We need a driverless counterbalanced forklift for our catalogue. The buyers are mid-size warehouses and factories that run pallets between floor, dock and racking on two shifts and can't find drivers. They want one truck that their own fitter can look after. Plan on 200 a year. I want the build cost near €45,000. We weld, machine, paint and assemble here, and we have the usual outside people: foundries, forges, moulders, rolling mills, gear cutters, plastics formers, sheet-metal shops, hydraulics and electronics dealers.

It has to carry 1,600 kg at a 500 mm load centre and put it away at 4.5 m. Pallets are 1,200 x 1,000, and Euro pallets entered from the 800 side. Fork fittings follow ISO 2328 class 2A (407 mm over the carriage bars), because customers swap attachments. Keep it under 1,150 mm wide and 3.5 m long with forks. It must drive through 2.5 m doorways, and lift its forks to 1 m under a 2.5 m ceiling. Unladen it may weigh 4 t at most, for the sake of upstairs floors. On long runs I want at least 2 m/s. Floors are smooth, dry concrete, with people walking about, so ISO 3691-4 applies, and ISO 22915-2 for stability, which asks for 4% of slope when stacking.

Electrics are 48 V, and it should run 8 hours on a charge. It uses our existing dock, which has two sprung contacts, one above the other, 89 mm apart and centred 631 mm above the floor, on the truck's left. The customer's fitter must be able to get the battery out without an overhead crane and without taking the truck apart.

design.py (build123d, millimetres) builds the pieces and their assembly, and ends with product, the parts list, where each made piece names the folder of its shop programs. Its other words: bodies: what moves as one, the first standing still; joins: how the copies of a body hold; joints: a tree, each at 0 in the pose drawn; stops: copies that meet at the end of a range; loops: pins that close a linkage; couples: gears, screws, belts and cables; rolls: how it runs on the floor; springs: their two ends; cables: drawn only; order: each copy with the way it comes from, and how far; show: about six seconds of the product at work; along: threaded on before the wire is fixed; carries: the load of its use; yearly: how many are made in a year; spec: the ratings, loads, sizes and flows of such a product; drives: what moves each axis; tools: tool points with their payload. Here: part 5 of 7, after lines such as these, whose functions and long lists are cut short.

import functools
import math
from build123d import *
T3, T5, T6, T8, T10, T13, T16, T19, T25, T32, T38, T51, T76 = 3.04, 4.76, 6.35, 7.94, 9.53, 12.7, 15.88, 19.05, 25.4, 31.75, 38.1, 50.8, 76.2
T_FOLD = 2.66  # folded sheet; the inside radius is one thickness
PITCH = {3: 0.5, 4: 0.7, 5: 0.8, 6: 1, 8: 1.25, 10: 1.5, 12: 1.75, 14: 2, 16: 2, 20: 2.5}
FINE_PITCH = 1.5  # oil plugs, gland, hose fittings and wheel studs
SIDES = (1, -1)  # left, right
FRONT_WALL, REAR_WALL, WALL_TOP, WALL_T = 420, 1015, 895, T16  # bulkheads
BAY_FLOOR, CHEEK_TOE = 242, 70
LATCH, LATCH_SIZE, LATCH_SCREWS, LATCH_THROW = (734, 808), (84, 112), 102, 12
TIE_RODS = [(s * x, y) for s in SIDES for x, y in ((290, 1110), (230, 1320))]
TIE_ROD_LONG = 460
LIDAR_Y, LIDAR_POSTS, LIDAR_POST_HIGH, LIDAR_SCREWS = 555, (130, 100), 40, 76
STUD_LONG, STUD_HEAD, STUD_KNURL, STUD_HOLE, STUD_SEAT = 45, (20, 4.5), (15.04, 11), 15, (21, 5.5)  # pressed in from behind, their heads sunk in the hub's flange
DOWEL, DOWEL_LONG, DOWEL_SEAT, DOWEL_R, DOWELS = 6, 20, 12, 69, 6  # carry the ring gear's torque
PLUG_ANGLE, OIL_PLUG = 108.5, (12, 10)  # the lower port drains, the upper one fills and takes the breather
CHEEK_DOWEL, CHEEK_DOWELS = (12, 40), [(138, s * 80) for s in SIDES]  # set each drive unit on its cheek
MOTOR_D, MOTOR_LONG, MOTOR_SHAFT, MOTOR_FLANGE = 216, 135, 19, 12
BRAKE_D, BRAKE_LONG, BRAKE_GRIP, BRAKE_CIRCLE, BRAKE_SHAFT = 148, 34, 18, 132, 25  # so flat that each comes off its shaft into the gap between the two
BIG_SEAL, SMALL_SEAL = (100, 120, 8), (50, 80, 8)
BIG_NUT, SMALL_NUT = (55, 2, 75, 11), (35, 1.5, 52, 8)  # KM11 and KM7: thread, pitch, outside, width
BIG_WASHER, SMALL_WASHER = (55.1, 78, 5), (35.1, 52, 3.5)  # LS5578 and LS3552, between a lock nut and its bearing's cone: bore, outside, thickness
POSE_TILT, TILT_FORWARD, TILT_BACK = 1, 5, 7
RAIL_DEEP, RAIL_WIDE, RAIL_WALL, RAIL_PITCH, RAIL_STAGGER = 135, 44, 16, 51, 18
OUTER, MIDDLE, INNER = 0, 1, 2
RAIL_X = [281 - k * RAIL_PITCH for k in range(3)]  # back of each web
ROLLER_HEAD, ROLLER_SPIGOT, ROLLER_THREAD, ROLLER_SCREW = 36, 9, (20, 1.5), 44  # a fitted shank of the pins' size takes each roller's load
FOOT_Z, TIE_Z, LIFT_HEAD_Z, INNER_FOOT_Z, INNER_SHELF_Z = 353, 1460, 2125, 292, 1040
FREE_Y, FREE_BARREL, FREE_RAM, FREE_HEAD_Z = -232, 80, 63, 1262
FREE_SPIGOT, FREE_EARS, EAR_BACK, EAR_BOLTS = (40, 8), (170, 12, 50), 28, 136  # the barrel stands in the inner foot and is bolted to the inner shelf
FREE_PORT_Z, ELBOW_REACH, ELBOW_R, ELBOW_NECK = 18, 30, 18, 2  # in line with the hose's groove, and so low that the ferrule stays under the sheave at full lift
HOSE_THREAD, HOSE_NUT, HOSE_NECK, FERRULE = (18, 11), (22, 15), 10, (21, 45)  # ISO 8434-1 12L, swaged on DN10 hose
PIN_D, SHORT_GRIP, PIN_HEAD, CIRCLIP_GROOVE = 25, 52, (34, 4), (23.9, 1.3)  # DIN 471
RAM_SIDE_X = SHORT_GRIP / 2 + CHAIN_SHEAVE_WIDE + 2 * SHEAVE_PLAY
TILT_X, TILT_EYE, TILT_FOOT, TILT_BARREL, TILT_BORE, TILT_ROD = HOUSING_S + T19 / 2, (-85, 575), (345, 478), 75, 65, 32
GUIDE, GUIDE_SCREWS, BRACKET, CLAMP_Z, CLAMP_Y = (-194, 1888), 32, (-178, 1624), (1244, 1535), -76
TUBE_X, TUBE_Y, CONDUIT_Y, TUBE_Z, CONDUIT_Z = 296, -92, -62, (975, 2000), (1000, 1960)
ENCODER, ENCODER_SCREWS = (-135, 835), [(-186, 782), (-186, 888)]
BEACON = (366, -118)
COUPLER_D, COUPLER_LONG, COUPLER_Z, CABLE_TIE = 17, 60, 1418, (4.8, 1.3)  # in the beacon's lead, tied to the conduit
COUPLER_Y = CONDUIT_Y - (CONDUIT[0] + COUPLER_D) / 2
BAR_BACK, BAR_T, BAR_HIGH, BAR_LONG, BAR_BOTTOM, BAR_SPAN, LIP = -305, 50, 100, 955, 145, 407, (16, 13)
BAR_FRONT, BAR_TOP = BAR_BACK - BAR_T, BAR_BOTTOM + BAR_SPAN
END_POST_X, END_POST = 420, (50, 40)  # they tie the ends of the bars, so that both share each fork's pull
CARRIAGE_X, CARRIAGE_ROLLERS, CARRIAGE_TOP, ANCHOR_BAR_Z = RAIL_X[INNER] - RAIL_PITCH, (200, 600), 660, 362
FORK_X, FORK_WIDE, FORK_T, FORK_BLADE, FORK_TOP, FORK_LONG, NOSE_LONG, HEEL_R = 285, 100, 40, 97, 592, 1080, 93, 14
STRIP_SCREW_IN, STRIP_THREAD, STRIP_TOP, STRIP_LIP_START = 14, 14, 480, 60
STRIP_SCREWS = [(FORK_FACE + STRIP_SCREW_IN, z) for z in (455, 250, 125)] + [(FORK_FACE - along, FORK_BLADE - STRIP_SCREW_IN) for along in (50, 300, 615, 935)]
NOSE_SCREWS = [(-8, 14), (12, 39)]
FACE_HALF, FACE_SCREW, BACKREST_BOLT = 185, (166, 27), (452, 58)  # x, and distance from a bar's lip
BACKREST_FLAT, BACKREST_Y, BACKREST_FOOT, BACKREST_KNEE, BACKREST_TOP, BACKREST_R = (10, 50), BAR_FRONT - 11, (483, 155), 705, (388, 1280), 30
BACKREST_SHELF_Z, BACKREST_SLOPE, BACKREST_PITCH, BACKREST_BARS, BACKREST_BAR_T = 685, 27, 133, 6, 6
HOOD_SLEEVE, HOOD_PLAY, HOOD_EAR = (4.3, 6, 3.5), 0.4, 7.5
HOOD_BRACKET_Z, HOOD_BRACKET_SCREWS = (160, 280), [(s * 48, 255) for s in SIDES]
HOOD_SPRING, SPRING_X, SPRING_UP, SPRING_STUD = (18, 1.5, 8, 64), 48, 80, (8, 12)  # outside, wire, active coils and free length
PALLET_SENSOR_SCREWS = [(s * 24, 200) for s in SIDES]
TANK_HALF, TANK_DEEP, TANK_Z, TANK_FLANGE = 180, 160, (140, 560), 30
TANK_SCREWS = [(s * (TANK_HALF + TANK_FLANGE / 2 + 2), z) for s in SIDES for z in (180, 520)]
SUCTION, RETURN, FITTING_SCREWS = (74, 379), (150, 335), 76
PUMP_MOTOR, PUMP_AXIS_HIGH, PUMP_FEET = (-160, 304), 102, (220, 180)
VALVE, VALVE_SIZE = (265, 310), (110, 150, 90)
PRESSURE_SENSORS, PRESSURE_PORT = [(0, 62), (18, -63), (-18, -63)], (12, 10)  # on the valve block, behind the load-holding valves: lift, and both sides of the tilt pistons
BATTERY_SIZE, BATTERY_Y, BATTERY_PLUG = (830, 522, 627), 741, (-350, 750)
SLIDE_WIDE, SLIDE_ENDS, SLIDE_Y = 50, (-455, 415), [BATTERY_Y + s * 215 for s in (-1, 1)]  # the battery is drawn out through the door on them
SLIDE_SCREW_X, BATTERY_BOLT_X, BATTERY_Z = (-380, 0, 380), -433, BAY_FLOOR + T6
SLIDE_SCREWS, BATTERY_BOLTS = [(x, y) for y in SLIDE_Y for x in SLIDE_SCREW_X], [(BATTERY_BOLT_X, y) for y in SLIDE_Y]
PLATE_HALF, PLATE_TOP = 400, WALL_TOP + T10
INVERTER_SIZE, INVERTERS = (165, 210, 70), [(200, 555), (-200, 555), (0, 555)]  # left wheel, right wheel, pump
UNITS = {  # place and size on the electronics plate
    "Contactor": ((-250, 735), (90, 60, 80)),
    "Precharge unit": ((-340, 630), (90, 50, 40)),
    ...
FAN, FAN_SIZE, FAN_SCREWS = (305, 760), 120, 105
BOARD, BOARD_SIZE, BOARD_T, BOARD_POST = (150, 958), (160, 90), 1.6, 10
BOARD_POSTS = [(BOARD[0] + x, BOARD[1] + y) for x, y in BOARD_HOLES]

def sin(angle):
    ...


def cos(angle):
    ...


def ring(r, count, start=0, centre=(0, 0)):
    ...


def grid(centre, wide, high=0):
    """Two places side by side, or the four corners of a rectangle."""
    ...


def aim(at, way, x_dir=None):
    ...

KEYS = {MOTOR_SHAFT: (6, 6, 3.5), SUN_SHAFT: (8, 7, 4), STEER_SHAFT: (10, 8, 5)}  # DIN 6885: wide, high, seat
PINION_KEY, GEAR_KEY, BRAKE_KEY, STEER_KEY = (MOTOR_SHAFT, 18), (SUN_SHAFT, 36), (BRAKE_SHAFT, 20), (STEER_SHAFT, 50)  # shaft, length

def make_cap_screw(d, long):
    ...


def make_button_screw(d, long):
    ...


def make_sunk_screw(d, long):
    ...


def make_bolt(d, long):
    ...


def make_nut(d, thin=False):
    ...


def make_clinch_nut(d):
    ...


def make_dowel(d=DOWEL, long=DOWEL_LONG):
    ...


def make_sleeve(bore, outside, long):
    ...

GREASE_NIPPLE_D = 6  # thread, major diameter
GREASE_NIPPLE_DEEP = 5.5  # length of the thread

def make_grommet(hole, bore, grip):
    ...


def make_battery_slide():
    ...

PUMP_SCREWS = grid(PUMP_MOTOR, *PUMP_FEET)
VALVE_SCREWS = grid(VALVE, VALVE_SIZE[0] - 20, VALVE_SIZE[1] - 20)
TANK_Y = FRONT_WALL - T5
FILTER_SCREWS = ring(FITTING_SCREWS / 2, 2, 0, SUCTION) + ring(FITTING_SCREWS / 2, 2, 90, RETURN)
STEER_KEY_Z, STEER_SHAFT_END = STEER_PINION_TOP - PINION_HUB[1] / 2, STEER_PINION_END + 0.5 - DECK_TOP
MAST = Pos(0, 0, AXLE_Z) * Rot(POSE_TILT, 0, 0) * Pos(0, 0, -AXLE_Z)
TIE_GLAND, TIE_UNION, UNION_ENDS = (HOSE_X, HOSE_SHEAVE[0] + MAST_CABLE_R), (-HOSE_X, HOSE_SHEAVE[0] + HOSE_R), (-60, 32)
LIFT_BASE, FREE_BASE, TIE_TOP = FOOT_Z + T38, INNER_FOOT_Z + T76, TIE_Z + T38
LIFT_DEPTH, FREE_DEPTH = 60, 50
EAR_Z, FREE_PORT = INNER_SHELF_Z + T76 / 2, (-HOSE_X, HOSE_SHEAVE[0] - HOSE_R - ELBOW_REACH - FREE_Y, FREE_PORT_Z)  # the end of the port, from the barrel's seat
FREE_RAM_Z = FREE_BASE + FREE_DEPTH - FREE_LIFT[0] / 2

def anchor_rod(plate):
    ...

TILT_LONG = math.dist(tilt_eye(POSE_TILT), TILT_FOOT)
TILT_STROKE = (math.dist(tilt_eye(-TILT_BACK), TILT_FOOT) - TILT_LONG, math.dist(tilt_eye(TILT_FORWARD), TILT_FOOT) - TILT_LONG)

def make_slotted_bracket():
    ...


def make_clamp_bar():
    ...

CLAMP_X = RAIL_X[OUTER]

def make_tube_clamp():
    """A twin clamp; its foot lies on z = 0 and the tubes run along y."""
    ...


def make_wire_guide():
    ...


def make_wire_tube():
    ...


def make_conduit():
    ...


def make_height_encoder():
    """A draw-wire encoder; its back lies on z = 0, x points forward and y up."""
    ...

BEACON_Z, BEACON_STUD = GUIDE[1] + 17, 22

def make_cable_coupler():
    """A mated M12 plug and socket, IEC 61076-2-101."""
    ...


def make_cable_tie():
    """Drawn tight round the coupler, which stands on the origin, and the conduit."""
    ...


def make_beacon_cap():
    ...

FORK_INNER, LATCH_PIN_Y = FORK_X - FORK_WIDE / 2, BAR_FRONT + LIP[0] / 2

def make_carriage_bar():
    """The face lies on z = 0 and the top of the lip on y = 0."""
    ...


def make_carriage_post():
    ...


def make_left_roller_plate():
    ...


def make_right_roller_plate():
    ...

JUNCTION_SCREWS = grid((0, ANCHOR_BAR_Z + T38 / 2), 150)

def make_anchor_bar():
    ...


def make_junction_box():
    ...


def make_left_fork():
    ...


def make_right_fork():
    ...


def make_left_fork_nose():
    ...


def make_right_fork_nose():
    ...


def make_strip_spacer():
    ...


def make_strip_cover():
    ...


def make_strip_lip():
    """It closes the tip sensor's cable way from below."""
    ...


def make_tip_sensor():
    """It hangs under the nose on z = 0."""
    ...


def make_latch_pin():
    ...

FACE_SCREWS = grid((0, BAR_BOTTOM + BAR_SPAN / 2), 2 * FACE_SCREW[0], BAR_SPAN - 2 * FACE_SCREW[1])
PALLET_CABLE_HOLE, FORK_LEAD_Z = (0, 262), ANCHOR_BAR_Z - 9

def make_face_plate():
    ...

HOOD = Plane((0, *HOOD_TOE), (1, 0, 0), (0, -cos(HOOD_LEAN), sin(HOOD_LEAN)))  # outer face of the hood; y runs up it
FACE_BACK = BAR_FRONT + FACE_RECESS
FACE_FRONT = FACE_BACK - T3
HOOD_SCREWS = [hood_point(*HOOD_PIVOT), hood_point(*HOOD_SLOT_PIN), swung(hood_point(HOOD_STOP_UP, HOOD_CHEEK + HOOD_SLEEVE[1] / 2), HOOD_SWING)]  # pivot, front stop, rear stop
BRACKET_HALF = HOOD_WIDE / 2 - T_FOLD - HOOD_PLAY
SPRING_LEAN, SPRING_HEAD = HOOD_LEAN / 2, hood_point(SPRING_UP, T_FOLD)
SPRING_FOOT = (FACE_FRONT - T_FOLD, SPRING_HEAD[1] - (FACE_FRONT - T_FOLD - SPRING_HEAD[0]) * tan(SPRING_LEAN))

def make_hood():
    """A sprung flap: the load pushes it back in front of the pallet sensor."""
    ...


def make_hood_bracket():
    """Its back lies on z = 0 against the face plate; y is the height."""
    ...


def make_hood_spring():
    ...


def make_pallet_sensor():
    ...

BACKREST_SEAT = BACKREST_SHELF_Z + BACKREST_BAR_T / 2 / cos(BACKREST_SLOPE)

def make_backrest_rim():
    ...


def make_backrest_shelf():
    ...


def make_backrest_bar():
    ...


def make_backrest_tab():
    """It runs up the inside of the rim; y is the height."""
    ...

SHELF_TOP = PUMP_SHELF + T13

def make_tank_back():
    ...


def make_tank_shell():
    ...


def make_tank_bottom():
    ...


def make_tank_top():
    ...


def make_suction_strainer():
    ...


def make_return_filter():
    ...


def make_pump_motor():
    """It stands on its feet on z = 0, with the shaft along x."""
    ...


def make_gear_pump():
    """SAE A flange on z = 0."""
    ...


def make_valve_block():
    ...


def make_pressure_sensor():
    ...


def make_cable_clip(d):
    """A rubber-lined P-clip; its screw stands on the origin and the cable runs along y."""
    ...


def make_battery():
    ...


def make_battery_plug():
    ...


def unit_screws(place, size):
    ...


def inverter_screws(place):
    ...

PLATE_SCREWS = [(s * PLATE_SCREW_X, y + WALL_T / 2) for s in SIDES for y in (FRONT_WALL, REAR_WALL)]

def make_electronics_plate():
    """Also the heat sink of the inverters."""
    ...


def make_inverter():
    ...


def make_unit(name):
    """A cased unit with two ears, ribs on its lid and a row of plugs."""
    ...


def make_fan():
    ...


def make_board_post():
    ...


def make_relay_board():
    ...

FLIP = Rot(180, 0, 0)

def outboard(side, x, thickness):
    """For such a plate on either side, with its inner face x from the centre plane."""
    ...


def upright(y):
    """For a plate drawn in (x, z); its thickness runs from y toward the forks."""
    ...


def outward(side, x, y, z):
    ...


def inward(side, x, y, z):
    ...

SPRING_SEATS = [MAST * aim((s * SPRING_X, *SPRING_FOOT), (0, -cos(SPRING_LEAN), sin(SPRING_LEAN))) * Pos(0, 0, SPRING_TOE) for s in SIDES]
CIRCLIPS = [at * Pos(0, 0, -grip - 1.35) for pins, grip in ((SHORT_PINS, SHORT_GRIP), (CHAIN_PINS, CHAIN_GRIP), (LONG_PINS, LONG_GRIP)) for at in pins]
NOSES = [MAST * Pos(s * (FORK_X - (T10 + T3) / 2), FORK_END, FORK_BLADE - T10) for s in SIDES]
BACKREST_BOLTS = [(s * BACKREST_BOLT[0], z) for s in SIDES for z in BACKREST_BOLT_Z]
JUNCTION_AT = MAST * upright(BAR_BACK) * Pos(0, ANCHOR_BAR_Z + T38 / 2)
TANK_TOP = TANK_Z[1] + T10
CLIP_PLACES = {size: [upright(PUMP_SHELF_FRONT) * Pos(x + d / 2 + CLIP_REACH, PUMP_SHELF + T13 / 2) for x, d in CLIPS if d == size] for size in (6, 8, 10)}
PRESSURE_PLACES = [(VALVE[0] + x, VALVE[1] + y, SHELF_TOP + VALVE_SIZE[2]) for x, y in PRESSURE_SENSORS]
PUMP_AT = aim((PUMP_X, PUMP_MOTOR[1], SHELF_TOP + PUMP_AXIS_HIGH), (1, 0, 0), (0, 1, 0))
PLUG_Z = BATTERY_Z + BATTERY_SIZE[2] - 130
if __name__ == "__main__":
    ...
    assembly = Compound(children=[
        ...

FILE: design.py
        MAST * Pos(*BEACON, BEACON_Z) * make_beacon_cap(),  # Beacon cap-1
        MAST * Pos(*BEACON, BEACON_Z - T3) * FLIP * make_nut(12),  # Beacon nut-1
        MAST * Pos(TUBE_X, COUPLER_Y, COUPLER_Z) * make_cable_coupler(),  # Cable coupler-1
        MAST * Pos(TUBE_X, COUPLER_Y, COUPLER_Z) * make_cable_tie(),  # Cable tie-1
        *[MAST * outboard(s, RAIL_X[OUTER], T5) * Pos(*BRACKET) * make_slotted_bracket() for s in SIDES],  # Slotted bracket
        *[MAST * outboard(s, CLAMP_X - T6, T6) * Pos(CLAMP_Y, z) * make_clamp_bar() for s in SIDES for z in CLAMP_Z],  # Clamp bar
        *[MAST * outward(s, CLAMP_X, CLAMP_Y, z) * make_tube_clamp() for s in SIDES for z in CLAMP_Z],  # Tube clamp
        *[MAST * outward(s, 2 * TUBE_X - CLAMP_X, CLAMP_Y, z) * make_bolt(6, 35) for s in SIDES for z in CLAMP_Z],  # Clamp bolt
        MAST * Pos(-TUBE_X, TUBE_Y, TUBE_Z[0]) * make_wire_tube(),  # Wire tube-1
        MAST * Pos(-TUBE_X, TUBE_Y, TUBE_Z[1]) * make_wire_guide(),  # Wire guide-1
        MAST * Pos(TUBE_X, CONDUIT_Y, CONDUIT_Z[0]) * make_conduit(),  # Conduit-1
        MAST * aim((-RAIL_X[OUTER], *ENCODER), (-1, 0, 0), (0, -1, 0)) * make_height_encoder(),  # Height encoder-1
        *[MAST * outward(-1, RAIL_X[OUTER] + 30, y, z) * make_cap_screw(6, 40) for y, z in ENCODER_SCREWS],  # Encoder screw

        *[MAST * upright(BAR_FRONT) * at * make_carriage_bar() for at in (Pos(0, BAR_TOP), Pos(0, BAR_BOTTOM) * Rot(0, 0, 180))],  # Carriage bar
        *[MAST * Pos(s * END_POST_X, BAR_BACK - BAR_T / 2, BAR_BOTTOM + BAR_HIGH) * make_carriage_post() for s in SIDES],  # Carriage post
        MAST * outboard(1, CARRIAGE_X - T19, T19) * make_left_roller_plate(),  # Left roller plate-1
        MAST * outboard(-1, CARRIAGE_X - T19, T19) * make_right_roller_plate(),  # Right roller plate-1
        MAST * Pos(0, 0, ANCHOR_BAR_Z) * make_anchor_bar(),  # Anchor bar-1
        JUNCTION_AT * make_junction_box(),  # Junction box-1
        *[JUNCTION_AT * Pos(x, 0, 4) * make_cap_screw(5, 12) for x, _ in JUNCTION_SCREWS],  # Junction screw
        MAST * upright(FACE_BACK) * make_face_plate(),  # Face plate-1
        *[MAST * upright(FACE_FRONT) * Pos(x, z) * make_button_screw(6, 16) for x, z in FACE_SCREWS],  # Face screw
        MAST * upright(FACE_FRONT) * make_hood_bracket(),  # Hood bracket-1
        MAST * upright(FACE_BACK) * Pos(*PALLET_CABLE_HOLE) * make_grommet(13, 6, T3 + T_FOLD),  # Grommet-1
        *[MAST * upright(FACE_FRONT - T_FOLD) * Pos(x, z) * make_button_screw(5, 8) for x, z in HOOD_BRACKET_SCREWS],  # Bracket screw
        *[MAST * upright(FACE_BACK) * Pos(x, z) * FLIP * make_clinch_nut(5) for x, z in HOOD_BRACKET_SCREWS],  # Bracket nut
        MAST * upright(FACE_FRONT - T_FOLD) * Pos(0, PALLET_SENSOR_SCREWS[0][1]) * make_pallet_sensor(),  # Pallet sensor-1
        *[MAST * upright(FACE_FRONT - T_FOLD - 5) * Pos(x, z) * make_cap_screw(3, 8) for x, z in PALLET_SENSOR_SCREWS],  # Pallet sensor screw
        MAST * HOOD.location * make_hood(),  # Hood-1
        *[MAST * outward(s, BRACKET_HALF, *at) * make_sleeve(*HOOD_SLEEVE) for s in SIDES for at in HOOD_SCREWS],  # Hood sleeve
        *[MAST * outward(s, BRACKET_HALF + HOOD_SLEEVE[2], *at) * make_button_screw(4, 10) for s in SIDES for at in HOOD_SCREWS],  # Hood screw
        *[MAST * inward(s, BRACKET_HALF - T_FOLD, *at) * make_clinch_nut(4) for s in SIDES for at in HOOD_SCREWS],  # Hood nut
        *[MAST * aim((s * SPRING_X, *at), way) * make_dowel(*SPRING_STUD) for at, way in ((SPRING_FOOT, (0, -1, 0)), (SPRING_HEAD, -HOOD.z_dir)) for s in SIDES],  # Spring stud
        *[at * make_hood_spring() for at in SPRING_SEATS],  # Hood spring
        MAST * outboard(1, FORK_INNER, FORK_WIDE) * make_left_fork(),  # Left fork-1
        MAST * outboard(-1, FORK_INNER, FORK_WIDE) * make_right_fork(),  # Right fork-1
        NOSES[0] * make_left_fork_nose(),  # Left fork nose-1
        NOSES[1] * make_right_fork_nose(),  # Right fork nose-1
        *[at * make_tip_sensor() for at in NOSES],  # Tip sensor
        *[at * Pos(s * x, -y, T10) * make_sunk_screw(5, 20) for s, at in zip(SIDES, NOSES) for x, y in NOSE_SCREWS],  # Nose screw
        *[MAST * outboard(s, FORK_INNER - T10, T10) * make_strip_spacer() for s in SIDES],  # Strip spacer
        *[MAST * outboard(s, FORK_INNER - T10 - T3, T3) * make_strip_cover() for s in SIDES],  # Strip cover
        *[MAST * Pos(s * (FORK_INNER - T10 / 2) - T10 / 2, 0, FORK_BLADE - FORK_T) * make_strip_lip() for s in SIDES],  # Strip lip
        *[MAST * inward(s, FORK_INNER - T10 - T3, y, z) * make_button_screw(6, 25) for s in SIDES for y, z in STRIP_SCREWS],  # Strip screw
        *[MAST * Pos(s * FORK_X, LATCH_PIN_Y, FORK_TOP) * make_latch_pin() for s in SIDES],  # Latch pin
        MAST * upright(BACKREST_Y) * make_backrest_rim(),  # Backrest rim-1
        MAST * Pos(0, BACKREST_Y, BACKREST_SHELF_Z) * Rot(BACKREST_SLOPE, 0, 0) * make_backrest_shelf(),  # Backrest shelf-1
        *[MAST * Pos((k - (BACKREST_BARS - 1) / 2) * BACKREST_PITCH, BACKREST_Y, BACKREST_SEAT) * Rot(0, 0, 90) * make_backrest_bar() for k in range(BACKREST_BARS)],  # Backrest bar
        *[MAST * upright(BAR_FRONT) * Pos(s * BACKREST_BOLT[0], 0) * make_backrest_tab() for s in SIDES],  # Backrest tab
        *[MAST * upright(BAR_FRONT - T6) * Pos(x, z) * make_bolt(12, 25) for x, z in BACKREST_BOLTS],  # Backrest bolt

        upright(FRONT_WALL) * make_tank_back(),  # Tank back-1
        Pos(0, TANK_Y, TANK_Z[0]) * make_tank_shell(),  # Tank shell-1
        Pos(0, TANK_Y, TANK_Z[0] - T10) * make_tank_bottom(),  # Tank bottom-1
        Pos(0, TANK_Y, TANK_Z[1]) * make_tank_top(),  # Tank top-1
        *[upright(TANK_Y) * Pos(x, z) * make_cap_screw(8, 20) for x, z in TANK_SCREWS],  # Tank screw
        Pos(*SUCTION, TANK_TOP) * make_suction_strainer(),  # Suction strainer-1
        Pos(*RETURN, TANK_TOP) * Rot(0, 0, 90) * make_return_filter(),  # Return filter-1
        *[Pos(x, y, TANK_TOP + 6) * make_cap_screw(6, 16) for x, y in FILTER_SCREWS],  # Filter screw
        Pos(*PUMP_MOTOR, SHELF_TOP) * make_pump_motor(),  # Pump motor-1
        *[Pos(x, y, SHELF_TOP + 12) * make_cap_screw(10, 25) for x, y in PUMP_SCREWS],  # Pump motor screw
        PUMP_AT * make_gear_pump(),  # Gear pump-1
        *[PUMP_AT * Pos(x, y, 14) * make_cap_screw(10, 30) for x, y in grid((0, 0), 106)],  # Pump screw
        Pos(*VALVE, SHELF_TOP) * make_valve_block(),  # Valve block-1
        *[Pos(x, y, SHELF_TOP + VALVE_SIZE[2]) * make_cap_screw(8, 100) for x, y in VALVE_SCREWS],  # Valve screw
        *[Pos(at) * make_pressure_sensor() for at in PRESSURE_PLACES],  # Pressure sensor
        *[at * make_cable_clip(6) for at in CLIP_PLACES[6]],  # Small cable clip
        *[at * make_cable_clip(8) for at in CLIP_PLACES[8]],  # Large cable clip
        *[at * make_cable_clip(10) for at in CLIP_PLACES[10]],  # Motor cable clip
        *[at * Pos(0, 0, 1.6) * make_button_screw(5, 10) for places in CLIP_PLACES.values() for at in places],  # Clip screw
        *[Pos(0, y, BAY_FLOOR) * make_battery_slide() for y in SLIDE_Y],  # Battery slide
        *[Pos(x, y, BATTERY_Z) * make_sunk_screw(6, 16) for x, y in SLIDE_SCREWS],  # Slide screw
        Pos(0, BATTERY_Y, BATTERY_Z) * make_battery(),  # Battery-1
        Pos(*BATTERY_PLUG, PLUG_Z) * make_battery_plug(),  # Battery plug-1
        *[Pos(x, y, BATTERY_Z + 10) * make_bolt(12, 30) for x, y in BATTERY_BOLTS],  # Battery bolt
        Pos(0, 0, WALL_TOP) * make_electronics_plate(),  # Electronics plate-1
        *[Pos(x, y, PLATE_TOP) * make_cap_screw(8, 25) for x, y in PLATE_SCREWS],  # Plate screw
        *[Pos(x, y, PLATE_TOP) * make_inverter() for x, y in INVERTERS],  # Inverter
        *[Pos(x, y, PLATE_TOP + 10) * make_cap_screw(6, 20) for at in INVERTERS for x, y in inverter_screws(at)],  # Inverter screw
        Pos(*UNITS["Contactor"][0], PLATE_TOP) * make_unit("Contactor"),  # Contactor-1
        Pos(*UNITS["Precharge unit"][0], PLATE_TOP) * make_unit("Precharge unit"),  # Precharge unit-1
        Pos(*UNITS["Power block"][0], PLATE_TOP) * make_unit("Power block"),  # Power block-1
        Pos(*UNITS["Converter"][0], PLATE_TOP) * make_unit("Converter"),  # Converter-1
        Pos(*UNITS["Steering drive"][0], PLATE_TOP) * make_unit("Steering drive"),  # Steering drive-1
        Pos(*UNITS["Vehicle controller"][0], PLATE_TOP) * make_unit("Vehicle controller"),  # Vehicle controller-1
        Pos(*UNITS["Safety controller"][0], PLATE_TOP) * make_unit("Safety controller"),  # Safety controller-1
        Pos(*UNITS["Navigation computer"][0], PLATE_TOP) * make_unit("Navigation computer"),  # Navigation computer-1
        *[Pos(x, y, PLATE_TOP + 4) * make_cap_screw(5, 12) for unit in UNITS.values() for x, y in unit_screws(*unit)],  # Unit screw
        Pos(*FAN, PLATE_TOP) * make_fan(),  # Fan-1
        *[Pos(x, y, PLATE_TOP + 25) * make_cap_screw(4, 35) for x, y in grid(FAN, FAN_SCREWS, FAN_SCREWS)],  # Fan screw
        *[Pos(x, y, PLATE_TOP) * make_board_post() for x, y in BOARD_POSTS],  # Board post
        Pos(*BOARD, PLATE_TOP + BOARD_POST) * make_relay_board(),  # Relay board-1
        *[Pos(x, y, PLATE_TOP + BOARD_POST + BOARD_T) * make_cap_screw(3, 6) for x, y in BOARD_POSTS],  # Board screw
    ])


# ================================================================ product
GREY, BLACK, WHITE, ZINC = "#55636c paint", "#1d1e22 paint", "#eceae2 plastic", "zinc steel"
S355, S235, DC01 = "structural steel S355", "mild steel S235", "steel DC01"
UP, DOWN, FRONT, REAR, LEFT, RIGHT = (0, 0, 1), (0, 0, -1), (0, -1, 0), (0, 1, 0), (1, 0, 0), (-1, 0, 0)
MAST_UP, MAST_DOWN = (0, -sin(POSE_TILT), cos(POSE_TILT)), (0, sin(POSE_TILT), -cos(POSE_TILT))
MAST_FRONT, MAST_REAR = (0, -cos(POSE_TILT), -sin(POSE_TILT)), (0, cos(POSE_TILT), sin(POSE_TILT))
HANDS = (("left", 0, LEFT, RIGHT), ("right", 1, RIGHT, LEFT))  # name, number, outward, inward


def made(material, finish, names):
    return {name: {"folder": name.lower().replace(" ", "_"), "material": material, "finish": finish} for name in names.split(", ")}


def standard(code, names):
    return {name: {"bought": code, "finish": ZINC} for name in names.split(", ")}


def bought(what, grams, finish, material="steel", *threads):
    return {"bought": what, "grams": grams, "finish": finish, "material": material, **({"threads": list(threads)} if threads else {})}


def thread(male, d, start, end, pitch=None):
    start, end = ((0, 0, p) if isinstance(p, (int, float)) else p for p in (start, end))
    return {"male": male, "d": d, "pitch": pitch or PITCH[d], "from": start, "to": end}


def threads(d, places, z0, z1):
    return [thread(False, d, (x, y, z0), (x, y, z1)) for x, y in places]


def of(name, *numbers):
    return [f"{name}-{n}" for n in numbers]


def first(name, count):
    return of(name, *range(1, count + 1))


def on(hand, names, count=1):
    """The copies on the left (0) or the right (1) of pieces with so many to a side."""
    return [f"{name}-{hand * count + k + 1}" for name in names.split(", ") for k in range(count)]


def ones(names):
    return on(0, names)


def twos(names):
    return on(0, names, 2)


def join(kind, ours, theirs):
    """Each of ours to each of theirs."""
    return [[a, b, kind] for a in ours for b in theirs]


def pair(kind, ours, theirs):
    return [[a, b, kind] for a, b in zip(ours, theirs, strict=True)]


def put(copies, way=None, travel=0):
    return {"put": copies, **({"from": tuple(way), "travel": travel} if way else {})}


def group(name, steps, way, travel):
    return [{"group": name, "steps": steps}, put([f"@{name}"], way, travel)]


def on_mast(x, y, z):
    return tuple((MAST * Pos(x, y, z)).position)


def normal(place):
    return tuple(Plane(place).z_dir)


MOTOR = "AC induction traction motor 4.5 kW, 32 V 3 phase 125 A, 3200 rpm, 43 N m peak, with two-channel safety encoder"
PLANETARY = "planetary gearbox set 7:1, 1200 N m, ring 150 x 40 with 6 dowel holes, hexagon output 42"
BRAKE = f"flat spring-applied brake 32 N m, 24 V 40 W, bore {BRAKE_SHAFT}, {BRAKE_D} x {BRAKE_LONG}, with hand release"
STEERING = "brushless gear motor 48 V 0.8 kW 20 A, planetary gearbox 50:1, 180 N m peak, with encoder"
BIG_TAPER, SMALL_TAPER = "taper roller bearing 30212, 60 x 110 x 23.75", "taper roller bearing 30208, 40 x 80 x 19.75"
DRIVE_TYRE, REAR_TYRE = (f"press-on solid tyre {size}, smooth, bonded to its steel band" for size in ("18 x 6 x 12 1/8", "15 x 4 x 11 1/4"))
ROLLER = "combined mast roller 102.6 x 33.7, bolt-on, pilot bore 25 H7 and M20 x 1.5, sealed, hardened"
FORK = "forged fork arm ISO 2328 class 2A, 100 x 40 x 1000, 1000 kg at 500, heat-treated and proof-tested, tapped for a sensor strip"
LIFT = "hydraulic cylinder, single-acting plunger 45 x 1485, 210 bar, with hose-burst valve"

FREE = f"hydraulic cylinder, single-acting plunger {FREE_RAM} x 740, 210 bar, with spigot, ears, hose-burst valve and two-channel 24 V position sensor, CANopen Safety"
TILT = f"hydraulic cylinder {TILT_BORE}/{TILT_ROD} x {TILT_STROKE[1] - TILT_STROKE[0]:.0f}, fork ends for 25 mm pins, 210 bar"
HINGE, CATCH = "concealed weld-on pivot hinge, bare steel, 5 mm pin", "flush slide latch 84 x 112, spring-loaded bolt"
STOP = "emergency stop button 22 mm, mushroom 34, twist release, 2 NC, 24 V 3 A"
SCANNER_UNIT = "laser scanner 270 degrees, 24 V 3 W, 2 safety outputs"
LIDAR = "navigation lidar 360 degrees, 24 V 10 W, Ethernet"
ANTENNA, BEACON_UNIT = "Wi-Fi antenna 2.4/5 GHz, ball joint, M6 stud", "LED signal tower 24 V 4 W with buzzer, M12 stud"
PANEL_THREAD = thread(True, 22, 0, -20, 1.5)

pieces = {
    **made(S355, GREY, "Left side, Right side, Floor, Front bulkhead, Rear bulkhead, Battery floor, Pump shelf, Left cheek, Right cheek, Steering deck"),
    **made(S235, GREY, "Wheel arch, Rear skirt, Bumper ledge, Scanner base, Scanner guard, Scanner tongue, Top cover tab, Rear cover tab, Door stop, Door, Door apron, Cowl, Cowl cleat, Brow, Hoop, "
                       "Left hoop foot, Right hoop foot, Lidar base"),
    **made(DC01, GREY, "Switch recess"),
    **made(S235, BLACK, "Lower counterweight, Middle counterweight, Upper counterweight, Steering cap, Guide block, Guide arm, Beacon shelf, Slotted bracket, Clamp bar, Wire tube, "
                        "Face plate, Strip spacer, Strip cover, Strip lip, Backrest rim, Backrest shelf, Backrest bar, Backrest tab, Tank back, Tank bottom, Tank top"),
    **made(DC01, BLACK, "Hood bracket, Tank shell"),
    **made(DC01, "#3c444b paint", "Left switch panel, Right switch panel"),
    **made(DC01, "#4a4852 paint", "Hood"),
    **made("spring steel", "steel", "Hood spring"),
    **made(S235, ZINC, "Conduit"),
    **made("ABS", WHITE, "Top cover, Rear cover, Corner panel"),
    **made("aluminium 5052-H32", "aluminium", "Lidar platform, Electronics plate"),
    **made("acetal (POM)", "black plastic", "Charge insulator, Battery slide"),
    **made("acetal (POM)", "#b9904e plastic", "Cable sheave, Hose sheave"),
    **made("brass C260", "brass", "Charge strip"),
    **made("brass C360", "brass", "Contact post"),
    **made("phosphor bronze", "bronze", "Mast bush"),
    **made("ductile iron", BLACK, "Gear case, Axle housing, Drive wheel, Rear wheel, Steering housing"),
    **made("alloy steel 42CrMo4", "blackened steel", "Hub shaft, Rear axle, Roller screw"),
    **made("case-hardening steel 16MnCr5", "steel", "Drive gear, Drive pinion, Steering pinion"),
    **made("steel C45", "blackened steel", "Steering gear, Chain sheave"),
    **made("alloy steel 42CrMo4", "chrome", "Short pin, Chain pin, Long pin"),
    **made(S355, BLACK, "Gear cover, Axle strut, Steering post, Steering leg, Left outer rail, Right outer rail, Left middle rail, Right middle rail, Left inner rail, "
                        "Right inner rail, Middle front flange, Middle rear flange, Rail flange, Inner rear flange, "
                        "Mast saddle, Mast cap, Mast foot, Mast tie, Tilt lug, Head spacer, Head plate, Head tie, Middle tie, "
                        "Lift head, Sheave lug, Hose lug, Inner tie, Carriage stop, Inner foot, Foot gusset, Inner shelf, Ram head, Ram cheek, Ram side, Carriage bar, Carriage post, Left roller plate, "
                        "Right roller plate, Anchor bar, Left fork nose, Right fork nose"),
    **made("FR4", "green", "Relay board"),

    **standard("ISO4762 M3x6", "Board screw"),
    **standard("ISO4762 M3x8", "Pallet sensor screw"),
    **standard("ISO4762 M4x8", "Angle sensor screw"),
    **standard("ISO4762 M4x10", "Fitting screw"),
    **standard("ISO4762 M4x12", "Tilt sensor screw"),
    **standard("ISO4762 M4x35", "Fan screw"),
    **standard("ISO4762 M5x12", "Steering cap screw, Junction screw, Unit screw"),
    **standard("ISO4762 M5x16", "Scanner screw"),
    **standard("ISO4762 M5x35", "Stage junction screw"),
    **standard("ISO4762 M6x10", "Guide screw"),
    **standard("ISO4762 M6x12", "Cleat screw"),
    **standard("ISO4762 M6x16", "Filter screw"),
    **standard("ISO4762 M6x20", "Inverter screw"),
    **standard("ISO4762 M6x25", "Gear cover screw"),
    **standard("ISO4762 M6x30", "Brake screw"),
    **standard("ISO4762 M6x40", "Encoder screw"),
    **standard("ISO4762 M6x55", "Manifold screw"),
    **standard("ISO4762 M8x20", "Tank screw"),
    **standard("ISO4762 M8x25", "Plate screw"),
    **standard("ISO4762 M8x30", "Steering motor screw"),
    **standard("ISO4762 M8x40", "Motor screw"),
    **standard("ISO4762 M8x100", "Valve screw"),
    **standard("ISO4762 M10x25", "Pump motor screw"),
    **standard("ISO4762 M10x30", "Pump screw"),
    **standard("ISO4762 M12x80", "Mast cap screw"),
    **standard("ISO7380 M3x8", "Gland screw"),
    **standard("ISO7380 M4x8", "Panel screw"),
    **standard("ISO7380 M4x10", "Hood screw"),
    **standard("ISO7380 M5x8", "Bracket screw"),
    **standard("ISO7380 M5x10", "Cover screw, Clip screw"),
    **standard("ISO7380 M5x12", "Platform screw, Lidar screw"),
    **standard("ISO7380 M5x16", "Edge screw"),
    **standard("ISO7380 M5x20", "Cowl screw"),
    **standard("ISO7380 M6x16", "Insulator screw, Face screw"),
    **standard("ISO7380 M6x25", "Strip screw"),
    **standard("ISO10642 M4x8", "Latch screw"),
    **standard("ISO10642 M5x20", "Nose screw"),
    **standard("ISO10642 M6x16", "Slide screw"),
    **standard("ISO10642 M8x20", "Tongue screw"),
    **standard("ISO10642 M8x45", "Contact screw"),
    **standard("ISO10642 M10x30", "Middle tie screw"),
    **standard("ISO10642 M10x35", "Housing screw"),
    **standard("ISO10642 M12x40", "Steering gear screw"),
    **standard("ISO4017 M6x35", "Clamp bolt"),
    **standard("ISO4017 M8x50", "Keeper bolt"),
    **standard("ISO4017 M8x150", "Guard bolt"),
    **standard("ISO4017 M12x25", "Backrest bolt, Pinion bolt"),
    **standard("ISO4017 M12x30", "Battery bolt"),
    **standard("ISO4017 M12x35", "Ear bolt"),
    **standard("ISO4017 M12x45", "Steering housing bolt"),
    **standard("ISO4017 M16x45", "Ram bolt"),
    **standard("ISO4017 M16x60", "Barrel bolt"),
    **standard("ISO4017 M16x100", "Free lift bolt"),
    **standard("ISO4026 M5x20", "Cheek set screw"),
    **standard("ISO4026 M8x16", "Pin set screw"),
    **standard("ISO7040 M8", "Contact nut, Guard nut"),
    **standard("ISO4032 M12", "Beacon nut"),
    **standard("ISO4032 M16", "Anchor nut"),
    **standard("ISO4035 M16", "Anchor lock nut"),
    **standard("ISO4032 M20", "Tie rod nut"),
    **standard(f"ISO2338 {DOWEL}x{DOWEL_LONG}", "Ring dowel, Cover dowel"),
    **standard("ISO7089 M6", "Insulator washer"),
    **standard("CLINCH M4", "Recess nut, Hood nut"),
    **standard("CLINCH M5", "Bracket nut"),
    **standard(f"ROD M20x{TIE_ROD_LONG}", "Tie rod"),
    **standard("MAGNET 10x5", "Sensor magnet"),  # magnetised across its diameter
    **standard("BEARING 6005", "Sun bearing inner, Sun bearing outer"),
    **standard("BEARING 6003", "Cover bearing inner, Cover bearing outer"),
    **{name: bought(f"countersunk socket screw M16 x {long}, 10.9", 30 + long, ZINC, "steel", thread(True, 16, -8.8, -long))
       for name, long in (("Cheek bolt", 40), ("Strut screw", 40), ("Ram head screw", 45))},
    **{name: bought("parallel key DIN6885 A {} x {} x {}, steel C45".format(*KEYS[bore][:2], long), grams, "steel")
       for name, (bore, long), grams in (("Pinion key", PINION_KEY, 5), ("Gear key", GEAR_KEY, 15), ("Brake key", BRAKE_KEY, 8), ("Steering key", STEER_KEY, 30))},
    **{name: bought(FORK, 49900, BLACK, "steel", *threads(6, STRIP_SCREWS, face, face + way * STRIP_THREAD),
                    thread(False, 12, (LATCH_PIN_Y, FORK_TOP, FORK_WIDE / 2), (LATCH_PIN_Y, BAR_TOP, FORK_WIDE / 2)))
       for name, face, way in (("Left fork", 0, 1), ("Right fork", FORK_WIDE, -1))},
    **{name: bought("slotted lock nut M{} x {}, {} x {}, self-locking".format(*size), grams, "steel", "steel", thread(False, size[0], 0, size[3], size[1]))
       for name, size, grams in (("Hub nut", BIG_NUT, 160), ("Post nut", BIG_NUT, 160), ("Axle nut", SMALL_NUT, 60))},
    **{name: bought("hardened bearing washer LS{0:.0f}{1}, {0:.0f} x {1} x {2}".format(*size), grams, "steel")
       for name, size, grams in (("Hub washer", BIG_WASHER, 91), ("Post washer", BIG_WASHER, 91), ("Axle washer", SMALL_WASHER, 31))},
    **{name: bought(f"swaged hose fitting DN10, {shape}, swivel nut M18 x 1.5, 250 bar", grams, ZINC, "steel", thread(False, HOSE_THREAD[0], -HOSE_THREAD[1], 0, FINE_PITCH))
       for name, shape, grams in (("Hose end", "straight", 110), ("Hose elbow", "90 degrees", 130))},
    **{name: bought("rotary shaft seal {} x {} x {}, type A, nbr".format(*size), grams, "black rubber", "rubber")
       for name, size, grams in (("Hub seal", BIG_SEAL, 40), ("Post seal", BIG_SEAL, 40), ("Rear seal", SMALL_SEAL, 30))},
    **{name: bought("panel nut M22 x 1.5", 3, "black plastic", "PA6", thread(False, 22, 0, 6, 1.5)) for name in ("Control nut", "Lamp nut")},
    **{name: bought(f"leaf chain anchor bolt M16 x {anchor_rod(plate)} for BL544 chain, with its pin", grams, "blackened steel", "steel", thread(True, 16, 0, -anchor_rod(plate)))
       for name, plate, grams in (("Chain anchor", T38, 250), ("Long anchor", T76, 310))},
    "Cable gland": {"bought": "GLAND M16", "finish": "black plastic"},
    "Hose union": bought("hydraulic bulkhead union M20 x 1.5, bore 10, 250 bar", 150, ZINC, "steel", thread(True, 20, 0, -24, FINE_PITCH),
                         *[thread(True, HOSE_THREAD[0], z + s * HOSE_THREAD[1], z, FINE_PITCH) for s, z in zip(SIDES, UNION_ENDS)]),
    "Oil plug": bought("taper screw plug DIN906 M12x1.5, steel, hexagon socket 6", 7, "blackened steel", "steel", thread(True, OIL_PLUG[0], 0, -OIL_PLUG[1], FINE_PITCH)),
    "Breather": bought("gearbox breather plug M12x1.5, taper thread", 22, "brass", "brass", thread(True, OIL_PLUG[0], 0, -OIL_PLUG[1], FINE_PITCH)),
    "Grease nipple": bought("grease nipple M6, DIN 71412 A, straight", 3.1, ZINC, "steel", thread(True, GREASE_NIPPLE_D, 0, -GREASE_NIPPLE_DEEP)),
    "Cheek dowel": bought("hardened dowel pin {} m6 x {}, ISO 8735, with a thread to draw it".format(*CHEEK_DOWEL), 33, "steel"),
    "Pinion washer": bought("large or penny washer ISO7093 M12, 37 x 3, zinc steel", 22, ZINC),
    "Roller shim": bought("shim pack 26 x 58 x 1, steel", 17, "steel"),
    "Insulator sleeve": bought("steel compression sleeve 6.2 x 8 x 5", 1, ZINC),
    "Cable lug": bought("bare ring terminal 35 mm2, M8", 11, "tin", "copper"),
    **{f"{name} cable clip": bought(f"rubber-lined P-clip for a {d} mm cable, M5", 5, ZINC) for name, d in zip(("Small", "Large", "Motor"), CLIP_PLACES)},
    "Guard sleeve": bought(f"steel spacer 8.4 x 14 x {2 * RAM_SIDE_X:.1f}", 88, ZINC),
    "Keeper sleeve": bought(f"steel spacer 8.4 x 14 x {RAM_SIDE_X - SHORT_GRIP / 2:.1f}", 24, ZINC),
    "Wheel stud": bought(f"headed wheel stud M14 x 1.5 x {STUD_LONG}, 10.9, knurled for a {STUD_HOLE} hole", 65, ZINC, "steel", thread(True, 14, -STUD_KNURL[1] - 4, -STUD_LONG, FINE_PITCH)),
    "Wheel nut": bought("flanged wheel nut M14 x 1.5, grade 10", 30, ZINC, "steel", thread(False, 14, 0, 14, FINE_PITCH)),
    "Circlip": bought("shaft circlip DIN 471 25 x 1.2, groove 23.9 x 1.3", 2, "blackened steel", "spring steel"),
    "Large bearing cup": bought(BIG_TAPER, 290, "steel"),
    "Large bearing cone": bought(BIG_TAPER, 590, "steel"),
    "Small bearing cup": bought(SMALL_TAPER, 139, "steel"),
    "Small bearing cone": bought(SMALL_TAPER, 281, "steel"),
    "Sheave bush": bought("wrapped bush 25 x 28 x 25, PTFE lined", 23, "bronze"),
    "Tilt bush": bought("wrapped bush 25 x 28 x 15, PTFE lined", 14, "bronze"),
    "Hub cap": bought("sealing end cap 80 x 8, nbr on a steel core", 50, "black rubber", "rubber"),
    "Drive tyre": bought(DRIVE_TYRE, 14200, "#4b4541 rubber", "rubber"),
    "Drive tyre band": bought(DRIVE_TYRE, 7000, BLACK),
    "Rear tyre": bought(REAR_TYRE, 5100, "#4b4541 rubber", "rubber"),
    "Rear tyre band": bought(REAR_TYRE, 4400, BLACK),
    "Planetary ring": bought(PLANETARY, 1400, "steel"),
    "Planetary carrier": bought(PLANETARY, 2300, "steel"),
    "Planetary sun": bought(PLANETARY, 290, "steel"),
    "Motor stator": bought(MOTOR, 21000, BLACK, "steel", *threads(6, ring(BRAKE_CIRCLE / 2, 3), -MOTOR_LONG, 14 - MOTOR_LONG)),
    "Motor rotor": bought(MOTOR, 8000, "steel"),
    "Brake body": bought(BRAKE, 4600, "blackened steel"),
    "Brake disc": bought(BRAKE, 450, "steel"),
    "Brake lever": bought(BRAKE, 160, ZINC),
    "Steering motor": bought(STEERING, 10500, BLACK),
    "Steering motor shaft": bought(STEERING, 1100, "steel", "steel", thread(False, 12, STEER_SHAFT_END, STEER_SHAFT_END + 24)),
    "Angle sensor": bought("magnetic angle sensor 360 degrees, two channels, 24 V 1 W", 70, "black plastic", "PA6"),
    "Roller hub": bought(ROLLER, 460, "steel", "steel", thread(False, ROLLER_THREAD[0], ROLLER_SPIGOT + 1, ROLLER_SCREW - RAIL_WALL, ROLLER_THREAD[1])),
    "Roller ring": bought(ROLLER, 1200, "steel"),
    "Lift barrel": bought(LIFT, 10500, BLACK, "steel", thread(False, 16, 0, 28)),
    "Lift ram": bought(LIFT, 14500, "chrome", "steel", thread(False, 16, LIFT_HEAD_Z - LIFT_BASE - LIFT_DEPTH, LIFT_HEAD_Z - LIFT_BASE - LIFT_DEPTH - 26)),
    "Free lift barrel": bought(FREE, 11500, BLACK, "steel", thread(False, 16, -FREE_SPIGOT[1], 28),
                               thread(True, HOSE_THREAD[0], (FREE_PORT[0], FREE_PORT[1] - HOSE_THREAD[1], FREE_PORT_Z), FREE_PORT, FINE_PITCH)),
    "Free lift ram": bought(FREE, 13000, "chrome", "steel", thread(False, 16, FREE_HEAD_Z - FREE_RAM_Z, FREE_HEAD_Z - FREE_RAM_Z - 26)),
    "Tilt barrel": bought(TILT, 6200, BLACK),
    "Tilt rod": bought(TILT, 2100, "chrome", "steel", thread(True, 24, TILT_LONG - 72, TILT_LONG - 44, 2)),
    "Tilt rod end": bought(TILT, 1100, BLACK, "steel", thread(False, 24, TILT_LONG - 72, TILT_LONG - 44, 2)),
    "Latch pin": bought("fork latch: spring plunger M12 with T handle, 8 mm pin", 70, ZINC, "steel", thread(True, 12, 0, -30)),
    "Hinge arm": bought(HINGE, 90, GREY),
    "Hinge knuckle": bought(HINGE, 30, GREY),
    "Latch body": bought(CATCH, 420, "chrome", "zinc", *threads(4, grid((0, 0), LATCH_SCREWS), 0, 6)),
    "Latch slider": bought(CATCH, 90, "#2f5fb0 plastic", "PA6"),
    "Finger cup": bought("recessed oval pull 130 x 65", 35, "black plastic", "ABS"),
    "Tube clamp": bought("twin tube clamp 16/10, DIN 3015", 35, "black plastic", "PP"),
    "Cable coupler": bought("M12 cable plug and socket, 5 pins, moulded on the lead", 25, "black plastic", "PA6"),
    "Cable tie": bought("cable tie 4.8 x 120", 1, "black plastic", "PA6") | {"flexible": True},
    "Wire guide": bought("ribbed tube bush 16 x 2, bore 3", 2, "black plastic", "PA6"),
    "Grommet": bought("cable grommet for a 13 mm hole, bore 6", 2, "black rubber", "rubber"),
    "Skirt grommet": bought("cable grommet for a 22 mm hole, bore 16", 4, "black rubber", "rubber"),
    "Deck bush": bought("ribbed cable bush 17 x 22 x 32", 6, "black plastic", "PA6"),
    "Hoop gland": bought("split cable entry plate 100 x 38", 25, "black plastic", "PA6"),
    "Lidar post": bought(f"hexagon standoff M5 x {LIDAR_POST_HIGH}, male-female", 17, "blackened steel", "steel",
                         thread(True, 5, 0, -6), thread(False, 5, LIDAR_POST_HIGH, LIDAR_POST_HIGH - 12)),
    "Board post": bought(f"hexagon standoff M3 x {BOARD_POST}, male-female", 2, "brass", "brass", thread(True, 3, 0, -6), thread(False, 3, BOARD_POST, BOARD_POST - 7)),
    "Lidar housing": bought(LIDAR, 650, "#3c6fc4 paint", "aluminium", *threads(5, grid((0, 0), LIDAR_SCREWS, LIDAR_SCREWS), 0, 12)),
    "Lidar window": bought(LIDAR, 120, "#c42a36 plastic", "PC"),
    "Lidar cap": bought(LIDAR, 60, "black plastic", "PC"),
    "Antenna base": bought(ANTENNA, 15, "blackened steel", "brass", thread(True, 6, 0, -8)),
    "Antenna whip": bought(ANTENNA, 15, "black plastic", "ABS"),
    "Scanner housing": bought(SCANNER_UNIT, 170, "#2f7fc4 paint", "aluminium"),
    "Scanner head": bought(SCANNER_UNIT, 80, "black plastic", "PC"),
    "Contact edge": bought("safety contact edge 45 x 36, EPDM, 8k2 end resistor, bent to order", 4200, "black rubber", "rubber"),
    "Stop button body": bought(STOP, 45, "black plastic", "PA6", PANEL_THREAD),
    "Stop button head": bought(STOP, 12, "#d8321e plastic", "PA6"),
    "Key switch": bought("key switch 22 mm, 1 NO, 24 V 3 A", 50, "chrome", "zinc", PANEL_THREAD),
    "Push button": bought("push button 22 mm, 1 NO, 24 V 3 A", 30, "chrome", "PA6", PANEL_THREAD),
    "Selector switch": bought("selector switch 22 mm, 2 positions, 24 V 3 A", 35, "black plastic", "PA6", PANEL_THREAD),
    "Service socket": bought("RJ45 panel socket 22 mm", 25, "chrome", "zinc", PANEL_THREAD),
    "Side lamp": bought("LED dome lamp 56 mm, 24 V 2 W, M22 stud", 70, WHITE, "PC", thread(True, 22, 0, -24, 1.5)),
    "Status panel": bought("status display 135 x 89, 24 V 3 W, CAN", 260, "black plastic", "ABS"),
    "Speaker": bought("loudspeaker 86 mm, 8 ohm 10 W", 180, "black plastic", "PP"),
    "Beacon stem": bought(BEACON_UNIT, 190, "black plastic", "ABS", thread(True, 12, 0, -BEACON_STUD)),
    "Beacon lens": bought(BEACON_UNIT, 75, WHITE, "PC"),
    "Beacon cap": bought(BEACON_UNIT, 15, "black plastic", "ABS"),
    "Height encoder": bought("draw-wire encoder 5 m, two channels, 24 V 1 W, CANopen Safety", 1400, "#d6d8cc paint", "aluminium"),
    "Tilt sensor": bought("inclinometer 30 degrees, two channels, 24 V 1 W, CANopen Safety", 60, "black plastic", "PA6"),
    "Junction box": bought("M12 sensor junction box, 4 ports, 24 V", 200, "black plastic", "PA6"),
    "Stage junction": bought("M12 junction box, 3 ports with cable clamps, 24 V", 150, "black plastic", "PA6"),
    "Pallet sensor": bought("inductive proximity sensor, block, range 15 mm, 24 V 0.5 W", 70, "black plastic", "ABS"),
    "Hood sleeve": bought("steel spacer sleeve 4.3 x 6 x 3.5", 0.4, ZINC),
    "Spring stud": bought("weld pin ISO 13918, 8 x 12, steel", 4.6, "steel"),
    "Tip sensor": bought("photoelectric fork tip sensor, 24 V 1 W", 70, "black plastic", "zinc",
                         *threads(5, [(s * x, -y) for s in SIDES for x, y in NOSE_SCREWS], 0, -12)),
    "Lift manifold": bought("hydraulic manifold with lowering control valve, 210 bar, 50 l/min", 1300, ZINC),
    "Suction strainer": bought("tank-top suction strainer 60 l/min", 600, "aluminium", "aluminium"),
    "Return filter": bought("tank-top return filter 60 l/min, 25 micron, with filler, breather and dipstick", 700, "black plastic", "PA6"),
    "Pump motor": bought("AC induction pump motor 8.6 kW, 32 V 3 phase 230 A, 2200 rpm, with encoder", 36000, BLACK, "steel",
                         *[thread(False, 10, (160, s * 53, PUMP_AXIS_HIGH), (140, s * 53, PUMP_AXIS_HIGH)) for s in SIDES]),
    "Gear pump": bought("hydraulic gear pump 14 cm3, 210 bar, SAE A", 3600, "aluminium", "aluminium"),
    "Valve block": bought("proportional valve block, relief 150 bar for lift and 175 bar for tilt, load-holding valves, 4 coils 24 V 20 W", 7500, ZINC, "steel",
                          *[thread(False, PRESSURE_PORT[0], (*at, VALVE_SIZE[2]), (*at, VALVE_SIZE[2] - PRESSURE_PORT[1] - 2), FINE_PITCH) for at in PRESSURE_SENSORS]),
    "Pressure sensor": bought("pressure transducer 250 bar, M12 x 1.5, two channels 4-20 mA, 24 V 1 W", 90, "steel", "steel", thread(True, PRESSURE_PORT[0], 0, -PRESSURE_PORT[1], FINE_PITCH)),
    "Battery": bought("LiFePO4 traction battery 51.2 V 405 Ah in a ballasted steel tray, with BMS, protection and thermistors, DIN 43531", 708000, BLACK),
    "Battery plug": bought("battery connector DIN 43589 320 A, with CAN pilot contacts", 650, "black plastic", "PA6"),
    "Inverter": bought("AC motor inverter 48 V 350 A peak, 24 V logic supply, CAN, encoder input and output, two-channel safe torque off, isolated 24 V brake driver", 2700, "black plastic", "aluminium"),
    "Contactor": bought("main contactor 48 V 400 A, coil 24 V 12 W, with mirror contact", 750, "black plastic", "PA6"),
    "Precharge unit": bought("precharge module 48 V: fuse 5 A, relay with 24 V coil, resistor 22 ohm 50 W", 200, "aluminium", "aluminium"),
    "Power block": bought("fused power distribution block 48 V: 2 x 160 A, 200 A, charge 125 A with its contactor (coil 24 V 6 W) and voltage sense, 2 x 30 A", 1300, "black plastic", "PA6"),
    "Converter": bought("isolated DC/DC converter 48 V to 24 V 400 W, with remote on input", 800, "aluminium", "aluminium"),
    "Steering drive": bought("servo drive 48 V 40 A peak, 24 V logic supply, CAN, encoder and angle sensor inputs, two-channel safe torque off", 600, "black plastic", "aluminium"),
    "Vehicle controller": bought("vehicle controller 24 V 10 W, CAN, 4 valve outputs, 16 inputs, 8 outputs, audio", 700, "aluminium", "aluminium"),
    "Safety controller": bought("safety controller 24 V 6 W, 20 safe inputs, 6 analogue and 3 encoder inputs, 4 pulse-tested safe outputs, CANopen Safety", 450, "#e2b815 plastic", "PC"),
    "Navigation computer": bought("fanless navigation computer 24 V 35 W, Wi-Fi, Ethernet, CAN", 1500, "blackened steel", "aluminium"),
    "Fan": bought("fan 120 mm, 24 V 6 W", 160, "black plastic", "PA6"),
}

pieces["Steering deck"]["threads"] = threads(20, TIE_RODS, T32, 0)
pieces["Mast tie"]["threads"] = [thread(False, d, (*at, T38), (*at, 0), FINE_PITCH) for d, at in ((16, TIE_GLAND), (20, TIE_UNION))]

ROLLER_SET, ANCHOR_SET = "Roller shim, Roller hub, Roller ring, Roller screw", "Chain anchor, Anchor lock nut, Anchor nut"
FRONT_FLANGES = {MIDDLE: twos("Middle front flange"), INNER: twos("Rail flange")}
REAR_FLANGES = {MIDDLE: twos("Middle rear flange"), INNER: twos("Inner rear flange")}
bodies = {
    "frame": ones("Floor"),
    "door": ones("Door, Door apron, Latch body, Finger cup") + twos("Hinge knuckle, Latch screw"),
    "latch": ones("Latch slider"),
    "steering": ones("Steering post, Post washer, Post nut, Steering gear, Steering leg, Rear axle, Sensor magnet") + first("Steering gear screw", 4)
                + of("Large bearing cone", 5, 6) + first("Small bearing cone", 4) + twos("Axle washer, Axle nut"),
    "steering pinion": ones("Steering motor shaft, Steering key, Steering pinion, Pinion washer, Pinion bolt"),
    "mast": ones("Left outer rail, Right outer rail, Mast foot, Mast tie, Head tie, Lift manifold, Tilt sensor, Beacon shelf, Beacon stem, Beacon lens, Beacon cap, Beacon nut, "
                 "Wire tube, Wire guide, Conduit, Height encoder, Cable coupler, Cable tie, Cable gland, Hose union")
            + twos(f"{ROLLER_SET}, {ANCHOR_SET}, Mast bush, Mast saddle, Mast cap, Grease nipple, Tilt lug, Head spacer, Head plate, Lift barrel, Barrel bolt, "
                   "Manifold screw, Tilt sensor screw, Guide block, Guide arm, Guide screw, Slotted bracket, Encoder screw, Hose end")
            + on(0, "Mast cap screw, Clamp bar, Tube clamp, Clamp bolt", 4) + on(1, "Short pin, Circlip, Tilt bush", 2),
    "middle stage": ones("Left middle rail, Right middle rail, Middle tie, Lift head") + FRONT_FLANGES[MIDDLE] + REAR_FLANGES[MIDDLE]
                    + on(0, "Middle tie screw, Sheave lug, Pin set screw", 4)
                    + twos("Lift ram, Ram bolt, Chain sheave, Sheave bush, Hose lug, Hose sheave") + first("Chain pin", 3) + of("Circlip", 5, 6, 7)
                    + on(1, ROLLER_SET, 2) + on(2, ROLLER_SET, 2),
    "inner stage": ones("Left inner rail, Right inner rail, Inner tie, Inner foot, Inner shelf, Free lift barrel, Free lift bolt, Hose elbow, Stage junction")
                   + FRONT_FLANGES[INNER] + REAR_FLANGES[INNER]
                   + twos("Foot gusset, Ear bolt, Stage junction screw, Carriage stop") + first("Long anchor", 4) + on(1, "Anchor lock nut, Anchor nut", 4) + on(3, ROLLER_SET, 2),
    "free ram": ones("Free lift ram, Ram head, Ram head screw, Guard bolt, Guard sleeve, Guard nut, Cable sheave") + twos("Ram cheek, Cheek set screw, Ram side, Long pin")
                + on(1, "Chain sheave, Sheave bush", 2) + on(0, "Keeper sleeve, Keeper bolt", 4) + of("Circlip", 8, 9),
    "carriage": ones("Left roller plate, Right roller plate, Anchor bar, Junction box, Face plate, Hood bracket, Grommet, Pallet sensor, Left fork, Right fork, "
                     "Left fork nose, Right fork nose, Backrest rim, Backrest shelf")
                + twos("Carriage bar, Carriage post, Junction screw, Bracket screw, Bracket nut, Pallet sensor screw, Tip sensor, Strip spacer, Strip cover, Strip lip, Latch pin, Backrest tab")
                + on(0, "Face screw, Nose screw, Backrest bolt", 4) + on(0, "Hood sleeve, Hood screw, Hood nut", 6) + twos("Spring stud, Hood spring") + first("Strip screw", 2 * len(STRIP_SCREWS))
                + first("Backrest bar", BACKREST_BARS) + on(2, ROLLER_SET, 4) + on(1, ANCHOR_SET, 2),
    "hood": ones("Hood") + on(1, "Spring stud", 2),
}

SIDE_PLATES, BULKHEADS, CHEEKS = ones("Left side, Right side"), ones("Front bulkhead, Rear bulkhead"), ones("Left cheek, Right cheek")
RAILS = [ones(f"Left {stage} rail, Right {stage} rail") for stage in ("outer", "middle", "inner")]
ROLLER_PLATES, FORKS, HOOP_FEET = ones("Left roller plate, Right roller plate"), ones("Left fork, Right fork"), ones("Left hoop foot, Right hoop foot")

# Screws of the drive units, steering, mast and carriage and the tie rods go in with thread locker; the gear cases and the tank's
# fittings are closed with liquid gasket, and each drive unit holds 0.3 l of oil in its two chambers. None of these is listed
joins = [
    *join("weld", SIDE_PLATES, BULKHEADS + ones("Floor, Battery floor, Pump shelf, Steering deck, Rear skirt, Bumper ledge")),
    *join("weld", BULKHEADS, ones("Floor, Battery floor")),
    *join("weld", CHEEKS, ones("Floor, Front bulkhead")),
    *pair("weld", ones("Pump shelf, Steering deck, Rear skirt, Door stop"), BULKHEADS + ones("Bumper ledge, Right side")),
    *pair("weld", twos("Wheel arch, Switch recess"), 2 * SIDE_PLATES),
    *join("weld", twos("Scanner base"), ones("Bumper ledge")),
    *join("weld", twos("Scanner guard"), ones("Rear skirt")),
    *join("weld", on(0, "Top cover tab", 2) + on(1, "Rear cover tab", 2), SIDE_PLATES[:1]),
    *join("weld", on(1, "Top cover tab", 2) + on(0, "Rear cover tab", 2), SIDE_PLATES[1:]),
    *join("weld", twos("Hinge arm"), ones("Front bulkhead")),
    *join("weld", twos("Hinge knuckle") + ones("Door apron"), ones("Door")),
    *join("weld", ones("Cowl"), twos("Cowl cleat") + ones("Brow")),
    *join("weld", HOOP_FEET, ones("Brow, Hoop")),
    *join("weld", ones("Lidar base"), ones("Hoop")),
    *join("glue", twos("Corner panel"), ones("Top cover")),
    *join("glue", ones("Finger cup"), ones("Door")),
    *join("glue", ones("Sensor magnet"), ones("Steering post")),
    *join("press", ones("Battery plug"), ones("Battery")),  # held by the friction of its contacts
    *[[nut, f"Switch recess-{k + 1}", "press"] for k in range(2) for nut in on(k, "Recess nut", 4)],
    *join("press", twos("Deck bush"), ones("Steering deck")),

    *join("weld", ones("Steering leg"), ones("Steering post")),
    *join("press", ones("Rear axle"), ones("Steering leg")),
    *join("press", of("Large bearing cup", 5, 6) + ones("Post seal"), ones("Steering housing")),
    *join("press", of("Large bearing cone", 5, 6), ones("Steering post")),
    *join("press", first("Small bearing cone", 4), ones("Rear axle")),
    *join("press", ones("Steering key, Steering pinion"), ones("Steering motor shaft")),

    *join("weld", RAILS[OUTER], ones("Mast foot, Mast tie")),
    *pair("weld", twos("Mast saddle, Tilt lug, Guide block, Slotted bracket, Head spacer") + of("Clamp bar", 1, 3, 2, 4), 7 * RAILS[OUTER]),
    *pair("weld", twos("Head plate"), twos("Head spacer")),
    *join("weld", twos("Head plate"), ones("Head tie")),
    *pair("weld", twos("Guide arm"), twos("Guide block")),
    *[seam for k in (MIDDLE, INNER) for seam in pair("weld", FRONT_FLANGES[k] + REAR_FLANGES[k], 2 * RAILS[k])],
    *join("weld", REAR_FLANGES[MIDDLE] + first("Sheave lug", 4) + twos("Hose lug"), ones("Lift head")),
    *pair("weld", 2 * twos("Foot gusset"), REAR_FLANGES[INNER] + 2 * ones("Inner foot")),
    *join("weld", REAR_FLANGES[INNER], ones("Inner tie, Inner foot, Inner shelf")),
    *join("weld", twos("Carriage stop"), ones("Inner tie")),
    *join("weld", twos("Ram cheek"), ones("Ram head")),
    *pair("press", first("Sheave bush", 4), first("Chain sheave", 4)),
    *pair("press", first("Tilt bush", 4), CHEEKS + twos("Tilt lug")),
    *pair("snap", first("Circlip", len(CIRCLIPS)), first("Short pin", 4) + first("Chain pin", 3) + twos("Long pin")),
    *join("press", ones("Wire guide"), ones("Wire tube")),
    *join("clamp", twos("Tube clamp"), ones("Conduit")),
    *join("tie", ones("Cable tie"), ones("Conduit, Cable coupler")),
    *join("clamp", of("Tube clamp", 3, 4), ones("Wire tube")),
    *pair("clamp", twos("Mast cap"), twos("Mast bush")),

    *join("weld", ROLLER_PLATES, twos("Carriage bar") + ones("Anchor bar")),
    *join("weld", twos("Carriage post"), twos("Carriage bar")),
    *join("press", twos("Bracket nut"), ones("Face plate")),
    *join("press", first("Hood nut", 6), ones("Hood bracket")),
    *pair("weld", first("Spring stud", 4), 2 * ones("Hood bracket") + 2 * ones("Hood")),
    *pair("weld", ones("Left fork nose, Right fork nose"), FORKS),
    *pair("weld", twos("Strip lip"), twos("Strip cover")),
    *join("weld", ones("Backrest rim"), first("Backrest bar", BACKREST_BARS) + twos("Backrest tab") + ones("Backrest shelf")),
    *join("weld", ones("Backrest shelf"), first("Backrest bar", BACKREST_BARS)),
    *join("weld", ones("Tank back, Tank shell"), ones("Tank bottom, Tank top")),
    *join("weld", ones("Tank back"), ones("Tank shell")),
]
